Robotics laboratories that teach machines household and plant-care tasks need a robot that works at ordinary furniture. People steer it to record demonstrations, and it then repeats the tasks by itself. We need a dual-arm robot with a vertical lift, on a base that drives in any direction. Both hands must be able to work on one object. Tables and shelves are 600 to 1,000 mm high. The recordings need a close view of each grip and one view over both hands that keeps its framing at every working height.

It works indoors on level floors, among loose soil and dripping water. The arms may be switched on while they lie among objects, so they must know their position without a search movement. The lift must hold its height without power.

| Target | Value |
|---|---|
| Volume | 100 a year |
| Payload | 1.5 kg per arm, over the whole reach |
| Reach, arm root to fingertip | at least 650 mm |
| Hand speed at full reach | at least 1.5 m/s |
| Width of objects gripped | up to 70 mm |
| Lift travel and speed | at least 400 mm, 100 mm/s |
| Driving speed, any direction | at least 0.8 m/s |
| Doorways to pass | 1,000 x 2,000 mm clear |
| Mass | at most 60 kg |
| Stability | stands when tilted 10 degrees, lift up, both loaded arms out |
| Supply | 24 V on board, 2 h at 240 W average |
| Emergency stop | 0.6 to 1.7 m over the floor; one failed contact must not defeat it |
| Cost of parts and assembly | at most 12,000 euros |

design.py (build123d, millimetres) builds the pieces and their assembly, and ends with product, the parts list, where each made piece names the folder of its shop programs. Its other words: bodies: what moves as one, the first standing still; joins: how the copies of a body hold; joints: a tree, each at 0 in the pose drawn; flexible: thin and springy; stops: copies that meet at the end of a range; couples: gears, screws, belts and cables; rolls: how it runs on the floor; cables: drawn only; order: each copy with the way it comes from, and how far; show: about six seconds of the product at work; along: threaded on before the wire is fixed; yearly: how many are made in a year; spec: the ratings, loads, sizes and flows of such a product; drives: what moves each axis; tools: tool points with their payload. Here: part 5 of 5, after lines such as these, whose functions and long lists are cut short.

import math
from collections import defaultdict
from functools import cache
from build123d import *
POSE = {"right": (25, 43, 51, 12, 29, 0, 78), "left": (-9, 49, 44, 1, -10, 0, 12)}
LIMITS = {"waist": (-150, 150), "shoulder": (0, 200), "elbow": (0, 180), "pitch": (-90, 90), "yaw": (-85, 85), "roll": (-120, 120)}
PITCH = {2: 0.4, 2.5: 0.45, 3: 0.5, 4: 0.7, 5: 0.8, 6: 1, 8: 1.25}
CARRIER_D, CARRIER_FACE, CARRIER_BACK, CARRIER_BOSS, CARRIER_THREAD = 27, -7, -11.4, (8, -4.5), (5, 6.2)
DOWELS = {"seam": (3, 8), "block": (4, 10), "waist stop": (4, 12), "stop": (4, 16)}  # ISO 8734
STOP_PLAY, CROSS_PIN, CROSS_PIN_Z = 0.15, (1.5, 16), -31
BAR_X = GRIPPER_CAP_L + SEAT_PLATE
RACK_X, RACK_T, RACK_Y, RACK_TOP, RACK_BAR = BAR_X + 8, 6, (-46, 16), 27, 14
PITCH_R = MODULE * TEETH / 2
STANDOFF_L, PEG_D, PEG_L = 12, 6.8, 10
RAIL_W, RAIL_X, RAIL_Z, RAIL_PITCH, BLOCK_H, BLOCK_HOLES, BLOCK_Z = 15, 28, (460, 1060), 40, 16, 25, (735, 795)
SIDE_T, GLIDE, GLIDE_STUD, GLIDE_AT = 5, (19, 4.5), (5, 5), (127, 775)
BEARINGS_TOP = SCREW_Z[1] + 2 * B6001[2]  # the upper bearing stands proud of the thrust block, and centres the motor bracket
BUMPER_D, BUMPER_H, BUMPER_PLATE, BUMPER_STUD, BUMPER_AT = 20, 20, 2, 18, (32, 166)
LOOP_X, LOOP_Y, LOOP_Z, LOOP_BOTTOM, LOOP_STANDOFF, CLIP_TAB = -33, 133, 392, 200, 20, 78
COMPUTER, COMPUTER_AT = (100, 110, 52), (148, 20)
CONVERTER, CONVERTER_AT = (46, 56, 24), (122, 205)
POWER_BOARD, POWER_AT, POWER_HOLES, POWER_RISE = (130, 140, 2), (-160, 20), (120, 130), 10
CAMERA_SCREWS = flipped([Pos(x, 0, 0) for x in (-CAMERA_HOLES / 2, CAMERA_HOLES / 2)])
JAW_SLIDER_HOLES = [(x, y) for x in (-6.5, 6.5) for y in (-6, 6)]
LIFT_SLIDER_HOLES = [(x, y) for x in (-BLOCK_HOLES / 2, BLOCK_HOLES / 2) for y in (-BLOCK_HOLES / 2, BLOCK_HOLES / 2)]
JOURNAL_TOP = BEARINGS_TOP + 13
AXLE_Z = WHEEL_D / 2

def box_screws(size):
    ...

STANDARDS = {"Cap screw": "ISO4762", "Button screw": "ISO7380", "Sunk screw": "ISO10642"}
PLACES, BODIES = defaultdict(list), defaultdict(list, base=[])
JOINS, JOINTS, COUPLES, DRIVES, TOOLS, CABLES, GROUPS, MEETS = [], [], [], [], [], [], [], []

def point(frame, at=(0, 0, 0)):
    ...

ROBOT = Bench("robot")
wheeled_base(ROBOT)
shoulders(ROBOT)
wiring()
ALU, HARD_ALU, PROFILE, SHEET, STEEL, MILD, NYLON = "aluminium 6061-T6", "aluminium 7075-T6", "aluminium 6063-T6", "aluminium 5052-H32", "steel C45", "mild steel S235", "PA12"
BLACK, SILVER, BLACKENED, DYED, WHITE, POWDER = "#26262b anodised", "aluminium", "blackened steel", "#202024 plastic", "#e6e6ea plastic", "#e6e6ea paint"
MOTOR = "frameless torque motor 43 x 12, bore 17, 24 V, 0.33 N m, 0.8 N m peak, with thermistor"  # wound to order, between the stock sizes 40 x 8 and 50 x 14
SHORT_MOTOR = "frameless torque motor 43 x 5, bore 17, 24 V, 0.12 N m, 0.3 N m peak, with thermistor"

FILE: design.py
REDUCER = {"Inner": "planetary reducer set 47.8:1, two stages, module 0.4, ring 37.8 x 14", "Wrist": "planetary reducer set 10:1, one stage, module 0.3, ring 37.8 x 14"}
MOTOR_BEARING = "miniature ball bearing MR128 ZZ, 8 x 12 x 3.5"
BUMPER = "rubber bumper 20 x 20, M6 stud 18 mm"
ROLLER_BEARING = "slim crossed roller ring 20 x 36 x 8, rubber seals on both sides, 3.1 kN, 43 N m"
JAW_GUIDE = "profile rail and carriage miniature 7, long, 72 long, 1.37 kN"
LIFT_GUIDE = "profile rail and carriage miniature 15, long, 600 long, 6.37 kN"
BALL_SCREW = "ball screw and nut 16 x 10, thread 640 long, 10.8 kN"
COUPLING = "jaw coupling 29 x 33 with clamp hubs, bores 8 and 10"
LIFT_MOTOR = "brushless servo motor 57, 24 V 180 W, 0.6 N m, with power-off brake 1 N m, encoder and CAN driver"
CAMERA = "stereo depth camera 36 x 36 x 20, USB 5 V 2 W"
WHEEL = "omni wheel 152, two rows of 8 rollers, 40 kg"
STOP = "mushroom stop switch for a 22 hole, latching, two break contacts"


def made(name, material, finish):
    return {name: {"folder": name.lower().replace(" ", "_"), "material": material, "finish": finish}}


def bought(name, material, finish, grams, tapped=None):
    return {"bought": name, "material": material, "finish": finish, "grams": grams, **({"threads": tapped} if tapped else {})}


def threads(places, m, depth, male=False, pitch=None):
    return [{"male": male, "d": m, "pitch": pitch or PITCH[m], "from": point(place), "to": point(place, (0, 0, -depth))} for place in places]


def jaws(side, opening):
    return {f"{side} gripper": math.degrees((opening - POSE[side][6]) / 2 / PITCH_R)}


def sidestep(way):
    """The rear wheel rolls along x; the front ones turn back at half its speed, and their rollers take up the rest."""
    return {"roll": way, **{f"{side} wheel": -math.degrees(way / AXLE_Z) / 2 for side in POSE}}


product = {
    "name": "Dual-arm robot with vertical lift",
    "yearly": 100,
    "pieces": {
        **made("Bearing housing", ALU, BLACK),
        **made("Motor housing", ALU, BLACK),
        **made("Waist housing", ALU, BLACK),
        **made("Output flange", HARD_ALU, BLACK),
        **made("Pinion shaft", STEEL, BLACKENED),
        **made("Rotor shaft", HARD_ALU, SILVER),
        **made("End plate", ALU, BLACK),
        **made("Rear cap", ALU, BLACK),
        **made("Pitch cap", ALU, BLACK),
        **made("Idler cap", ALU, BLACK),
        **made("Gripper cap", ALU, BLACK),
        **made("Driver board", "FR4", "green plastic"),
        **made("Plug clamp", NYLON, DYED),
        **made("Foot", ALU, BLACK),
        **made("Shoulder bracket", ALU, BLACK),
        **made("Shoulder ear", ALU, BLACK),
        **made("Upper drive plate", ALU, BLACK),
        **made("Upper idler plate", ALU, BLACK),
        **made("Forearm drive plate", ALU, BLACK),
        **made("Forearm idler plate", ALU, BLACK),
        **made("Spacer block", ALU, SILVER),
        **made("Upper front cover", NYLON, DYED),
        **made("Upper rear cover", NYLON, DYED),
        **made("Forearm cover", NYLON, DYED),
        **made("Drive cheek", ALU, BLACK),
        **made("Idler cheek", ALU, BLACK),
        **made("Elbow tie", ALU, BLACK),
        **made("Pitch bracket", ALU, BLACK),
        **made("Yaw bracket", ALU, BLACK),
        **made("Gripper body", ALU, BLACK),
        **made("Rack", STEEL, BLACKENED),
        **made("Finger", NYLON, DYED),
        **made("Finger pad", "rubber", "black rubber"),
        **made("Wrist holder", NYLON, DYED),
        **made("Beam core", PROFILE, SILVER),
        **made("Beam cover", "ABS", WHITE),
        **made("Hump", NYLON, WHITE),
        **made("Saddle", ALU, SILVER),
        **made("Upright", PROFILE, SILVER),
        **made("Yoke", ALU, SILVER),
        **made("Mast", PROFILE, SILVER),
        **made("Scene holder", NYLON, DYED),
        **made("Spine", PROFILE, BLACK),
        **made("Carriage", ALU, BLACK),
        **made("Right side plate", ALU, BLACK),
        **made("Left side plate", ALU, BLACK),
        **made("Duct cover", "stainless steel 304", "stainless steel"),
        **made("Idle block", ALU, BLACK),
        **made("Thrust block", ALU, BLACK),
        **made("Motor bracket", ALU, BLACK),
        **made("Column cover", SHEET, POWDER),
        **made("Cover stay", ALU, BLACK),
        **made("Front strip", SHEET, SILVER),
        **made("Coupling guard", "acrylic", "clear"),
        **made("Apron", SHEET, POWDER),
        **made("Column head", NYLON, WHITE),
        **made("Chassis", MILD, "dark grey paint"),
        **made("Wheel mount", ALU, SILVER),
        **made("Base shell", "ABS", WHITE),
        **made("Base lid", "ABS", WHITE),
        **made("Pillar", ALU, SILVER),
        **made("Left column stay", MILD, "dark grey paint"),
        **made("Right column stay", MILD, "dark grey paint"),
        **made("Cross stay", MILD, "dark grey paint"),
        **made("Battery strap", SHEET, SILVER),
        **made("Power board", "FR4", "green plastic"),
        "Inner ring gear": bought(REDUCER["Inner"], "alloy steel", "blackened steel", 26),
        "Inner carrier": bought(REDUCER["Inner"], "alloy steel", "steel", 63, threads([Pos(0, 0, CARRIER_BOSS[1])], *CARRIER_THREAD)),
        "Inner sun": bought(REDUCER["Inner"], "alloy steel", "steel", 1.3),
        "Wrist ring gear": bought(REDUCER["Wrist"], "alloy steel", "blackened steel", 28),
        "Wrist carrier": bought(REDUCER["Wrist"], "alloy steel", "steel", 33, threads([Pos(0, 0, CARRIER_BOSS[1])], *CARRIER_THREAD)),
        "Wrist sun": bought(REDUCER["Wrist"], "alloy steel", "steel", 2.8),
        "Stator": bought(MOTOR, "laminated silicon steel", "steel", 56),
        "Windings": bought(MOTOR, "copper, potted", "copper", 38),
        "Rotor": bought(MOTOR, "steel ring with neodymium magnets", "nickel", 28),
        "Short stator": bought(SHORT_MOTOR, "laminated silicon steel", "steel", 23),
        "Short windings": bought(SHORT_MOTOR, "copper, potted", "copper", 28),
        "Short rotor": bought(SHORT_MOTOR, "steel ring with neodymium magnets", "nickel", 11.5),
        "Encoder magnet": bought("encoder magnet 6 x 2, magnetised across its diameter", "ferrite", "dark grey plastic", 0.3),
        "Roller bearing outer ring": bought(ROLLER_BEARING, "bearing steel", "ground steel", 23.6),
        "Bearing MR128 outer ring": bought(MOTOR_BEARING, "bearing steel", "ground steel", 0.6),
        "Bearing 6801 outer ring": {"bought": "BEARING 6801"},
        "Bearing 6000 outer ring": {"bought": "BEARING 6000"},
        "Bearing 6001 outer ring": {"bought": "BEARING 6001"},
        "Roller bearing inner ring": bought(ROLLER_BEARING, "bearing steel", "ground steel", 16.4),
        "Bearing MR128 inner ring": bought(MOTOR_BEARING, "bearing steel", "ground steel", 0.4),
        "Bearing 6801 inner ring": {"bought": "BEARING 6801"},
        "Bearing 6000 inner ring": {"bought": "BEARING 6000"},
        "Bearing 6001 inner ring": {"bought": "BEARING 6001"},
        "Drive socket": bought("board socket with through-hole legs, 4 poles, keyed, 24 V 15 A and CAN", "PA6", "yellow plastic", 1),
        "Drive plug": bought("overmoulded cable plug with strain relief, 4 poles, keyed, 24 V 15 A and CAN", "PA6", "black plastic", 2),
        "Gap pad": bought("self-adhesive thermal gap pad 5 x 12 x 1.5, 6 W/mK", "silicone", "grey plastic", 0.2),
        "Arm socket": bought("panel socket with two ears, 4 poles, keyed, 24 V 15 A and CAN", "PA6", "yellow plastic", 2),
        "Jaw rail": bought(JAW_GUIDE, "bearing steel", "ground steel", 16),
        "Jaw slider": bought(JAW_GUIDE, "bearing steel", "blackened steel", 15, threads([Pos(x, y, RACK_X - BAR_X) for x, y in JAW_SLIDER_HOLES], 2, 2.6)),
        "Camera": bought(CAMERA, "aluminium", "#e4e4e6 paint", 48, threads(CAMERA_SCREWS, 3, 6)),
        "Camera glass": bought(CAMERA, "glass", "#101014 plastic", 5),
        "Short USB plug": bought("USB-C plug, short", "PVC", "black plastic", 3),
        "Long USB plug": bought("USB-C plug", "PVC", "black plastic", 6),
        "USB hub": bought("self-powered USB 3 hub, 9 to 36 V, three USB-C ports of 0.9 A, with 2.4 GHz radio", "aluminium", "black paint", 70),
        "Aerial": bought("stub aerial 2.4 GHz, M4 foot", "TPE", "black plastic", 5, threads([Pos()], 4, 7, True)),
        "Corner bracket": bought("corner bracket 28 x 38 for profile, slot 8", "aluminium A380", "#ececec paint", 23),
        "Slot nut M6": bought("T-slot nut for profile, slot 8, M6, slide-in", "steel", "zinc steel", 11, threads([Pos(0, 0, -0.8)], 6, 6.7)),
        "Slot nut M8": bought("T-slot nut for profile, slot 8, M8, slide-in", "steel", "zinc steel", 11, threads([Pos(0, 0, -0.8)], 8, 6.7)),
        "Lift rail": bought(LIFT_GUIDE, "bearing steel", "ground steel", 636),
        "Lift slider": bought(LIFT_GUIDE, "bearing steel", "ground steel", 92, threads([Pos(x, y, BLOCK_H) for x, y in LIFT_SLIDER_HOLES], 3, 4.6)),
        "Ball screw": bought(BALL_SCREW, "bearing steel", "bright steel", 960, threads([Pos(0, 0, JOURNAL_TOP)], 12, 13, True, 1)),
        "Ball nut": bought(BALL_SCREW, "bearing steel", "grey steel", 241),
        "Lock nut": bought("self-locking bearing nut M12 x 1 with collar", "steel", "blackened steel", 16, threads([Pos(0, 0, BEARINGS_TOP + 12)], 12, 12, False, 1)),
        "Screw hub": bought(COUPLING, "aluminium", "aluminium", 17),
        "Spider": bought(COUPLING, "TPU", "#c8501e plastic", 8),
        "Motor hub": bought(COUPLING, "aluminium", "aluminium", 18),
        "Lift motor": bought(LIFT_MOTOR, "steel", "black paint", 950),
        "Lift brake": bought(LIFT_MOTOR, "steel", "zinc steel", 420),
        "Motor shaft": bought(LIFT_MOTOR, "steel", "steel", 24),
        "End switch": bought("inductive proximity switch 12 x 26, 24 V, range 2 mm", "PBT", "yellow plastic", 8),
        "Buffer": bought("self-adhesive rubber buffer 12 x 6", "rubber", "black rubber", 0.6),
        "Bumper plate": bought(BUMPER, "steel", "zinc steel", 8.6, threads([Pos()], 6, BUMPER_STUD, True)),
        "Bumper": bought(BUMPER, "rubber", "black rubber", 6.5),
        "Glide": bought("screw-in nylon glide 19 x 4.5, stud M5 x 5", "PA6", "black plastic", 1.6, threads([Pos()], *GLIDE_STUD, True)),
        "Wheel frame": bought(WHEEL, "aluminium", "aluminium", 430),
        "Roller row": bought(WHEEL, "polyurethane rollers on steel axles", "black rubber", 170),
        "Battery": bought("lithium iron phosphate battery 25.6 V 25 Ah, with protection, thermistor, 30 A fuse, and a charge port with 7.5 A fuse", "ABS", "#24406e plastic", 5750),
        "Computer": bought("fanless computer 12 V 60 W, 3 CAN, USB 3, Ethernet", "aluminium", "dark grey paint", 900, threads(box_screws(COMPUTER), 4, 8)),
        "Converter": bought("DC-DC converter 24 V to 12 V 6 A", "aluminium", "aluminium", 130, threads(box_screws(CONVERTER)[:2], 4, 8)),
        "Board standoff": bought("hexagon standoff M3 x 10, male-female", "brass", "brass", 2, threads([Pos()], 3, 6, True) + threads([Pos(0, 0, POWER_RISE)], 3, 7)),
        "Standoff": bought("hexagon standoff M4 x 12, male-female", "brass", "nickel", 4.5, threads([Pos()], 4, 6, True) + threads([Pos(0, 0, STANDOFF_L)], 4, 8)),
        "Clip standoff": bought("hexagon standoff M5 x 20, male-female", "brass", "nickel", 9, threads([Pos()], 5, 8, True) + threads([Pos(0, 0, LOOP_STANDOFF)], 5, 9)),
        "Cable tie": {**bought("cable tie 4.8 x 200, nylon, 220 N", "PA6", "black plastic", 1.2), "flexible": True},
        "Cable clip": bought("rubber-lined cable clamp 12 x 12 for an M5 screw", "steel", "zinc steel", 7.5),
        "Lead clip": bought("nylon cable clamp 4.4 x 9 for an M3 screw", "PA6", "black plastic", 0.4),
        "Mast cap": bought("end cap 35 x 35 for profile, with ribbed peg", "PA6", "black plastic", 4.5),
        "Battery pad": bought("self-adhesive EPDM foam tape 50 x 6, 110 long", "foam", "black rubber", 5),
        "Stop button": bought(STOP, "PA6", "yellow plastic", 31, threads([Pos()], 22, 13, True, 1.5)),
        "Stop head": bought(STOP, "PA6", "red plastic", 14),
        "Main switch": bought("latching main switch 19 mm, 32 V 30 A", "PA6", "stainless steel", 28, threads([Pos()], 19, 13, True, 1)),
        "Charge socket": bought("circular panel socket 16 mm, 2 poles, 7 A", "zinc", "nickel", 14, threads([Pos()], 16, 13, True, 1)),
        "Panel nut M22": bought("panel nut M22 x 1.5", "brass", "nickel", 4, threads([Pos(0, 0, 4)], 22, 4, False, 1.5)),
        "Panel nut M19": bought("panel nut M19 x 1", "brass", "nickel", 4, threads([Pos(0, 0, 4)], 19, 4, False, 1)),
        "Panel nut M16": bought("panel nut M16 x 1", "brass", "nickel", 4, threads([Pos(0, 0, 4)], 16, 4, False, 1)),
        "Cable bush 7": bought("push-in rubber cable sleeve for a 7 hole", "rubber", "black rubber", 0.3),
        "Cable bush 17": bought("push-in rubber cable sleeve for a 17 hole", "rubber", "black rubber", 1.6),
        "Cable bush 18": bought("push-in rubber cable sleeve for a 18 hole", "rubber", "black rubber", 0.7),
        "Cable bush 25": bought("push-in rubber cable sleeve for a 25 hole", "rubber", "black rubber", 1.0),
        "Washer M2.5": {"bought": "ISO7089 M2.5", "finish": "stainless steel"},
        "Washer M4": {"bought": "ISO7089 M4", "finish": "stainless steel"},
        "Washer M6": {"bought": "ISO7089 M6", "finish": "stainless steel"},
        "Nut M2.5": {"bought": "ISO4032 M2.5"},
        "Nut M6": {"bought": "ISO7040 M6"},
        "Cross pin": {"bought": "ISO2338 {}x{}".format(*CROSS_PIN)},
        **{f"Dowel {d}x{length}": bought(f"hardened dowel pin {d} m6 x {length}, steel, ISO 8734", "hardened steel, 60 HRC", "ground steel", round(0.0062 * d * d * length, 2)) for d, length in DOWELS.values()},
        "Bright screw M6x12": {"bought": "ISO7380 M6x12", "finish": "stainless steel"},
        **{name: {"bought": f"{standard} {name.split()[-1]}", "finish": BLACKENED} for name in PLACES for kind, standard in STANDARDS.items() if name.startswith(kind)},
    },
    "bodies": dict(BODIES),
    "joins": JOINS,  # every screw in metal is also set with thread locker, which is not listed
    "joints": JOINTS,
    "stops": MEETS,
    "couples": COUPLES,
    "drives": DRIVES,
    "tools": TOOLS,
    # Rails. Battery 25.6 V 25 Ah, 30 A fuse -> main switch -> power board; charge socket -> 7.5 A fuse -> its protection board.
    #   Always on: 5 A fuse -> converter 12 V 6 A -> computer; 2 A fuse -> loop -> hub, which makes 5 V for three cameras and the radio.
    #   Through a precharge resistor that a third relay bridges, then two 30 A relays in series with nothing across them, clamped at 33 V:
    #   right arm 7.5 A, left arm 7.5 A, lift 10 A, wheels 7.5 A.
    #   Each arm: 24 V (1 mm2) from the power board and CAN from a port of its own on the computer, in one lead through the loop and the duct
    #   to its socket under the beam, then (0.75 mm2) from plug to plug to the gripper.
    #   Each drive: its driver board feeds the three phases (3 A rated, 8 A peak), and reads the encoder magnet and the thermistors of winding and bridge.
    #   Lift: 24 V and CAN up the spine to the motor's own driver, which releases the brake and reads both end switches.
    #   Wheels: 24 V and CAN from the power board to each plug.
    #   CAN has 120 ohm at both ends: each arm's in the computer and on the gripper's board, whose jumper is closed; the base's, at 500 kbit/s,
    #   on the power board and in the lift's driver, with the wheels and the computer on stubs under 1 m.
    # The wrist cameras' leads slide through loose ties and draw on spare length in the beam; the hidden ties and the spare length are left out
    "cables": CABLES,
    "rolls": {"along": [1, 0, 0], "wheels": [["rear wheel", "Roller row-1", "Roller row-2"]]},  # all three wheels drive, in any direction and round
    "order": [*GROUPS, *ROBOT.steps],
    "show": [
        {"move": {**sidestep(120), "lift": 160, "right waist": -25, "right yaw": -28, "left waist": -12}, "seconds": 1.4},
        {"move": {"lift": -80, "right shoulder": 55, "right elbow": 30, "right pitch": 35, "right roll": 60, "left shoulder": 35, "left elbow": 15, "left pitch": -20, "left yaw": 20}, "seconds": 1.8},
        {"move": {**jaws("right", 10), **jaws("left", 70)}, "seconds": 0.8},
        {"move": {"lift": 60, "right waist": 10, "right shoulder": 20, "right elbow": 25, "right roll": -60, "left shoulder": 0, "left elbow": 10, "left roll": 70}, "seconds": 1.4},
        {"move": {**sidestep(0), **{name: 0 for name in ["lift", *(f"{side} {axis}" for side in POSE for axis in [*LIMITS, "gripper"])]}}, "seconds": 1.4},
    ],
    "spec": {"grams": 50150, "volts": 24, "watts": 240, "run_hours": 2},
}
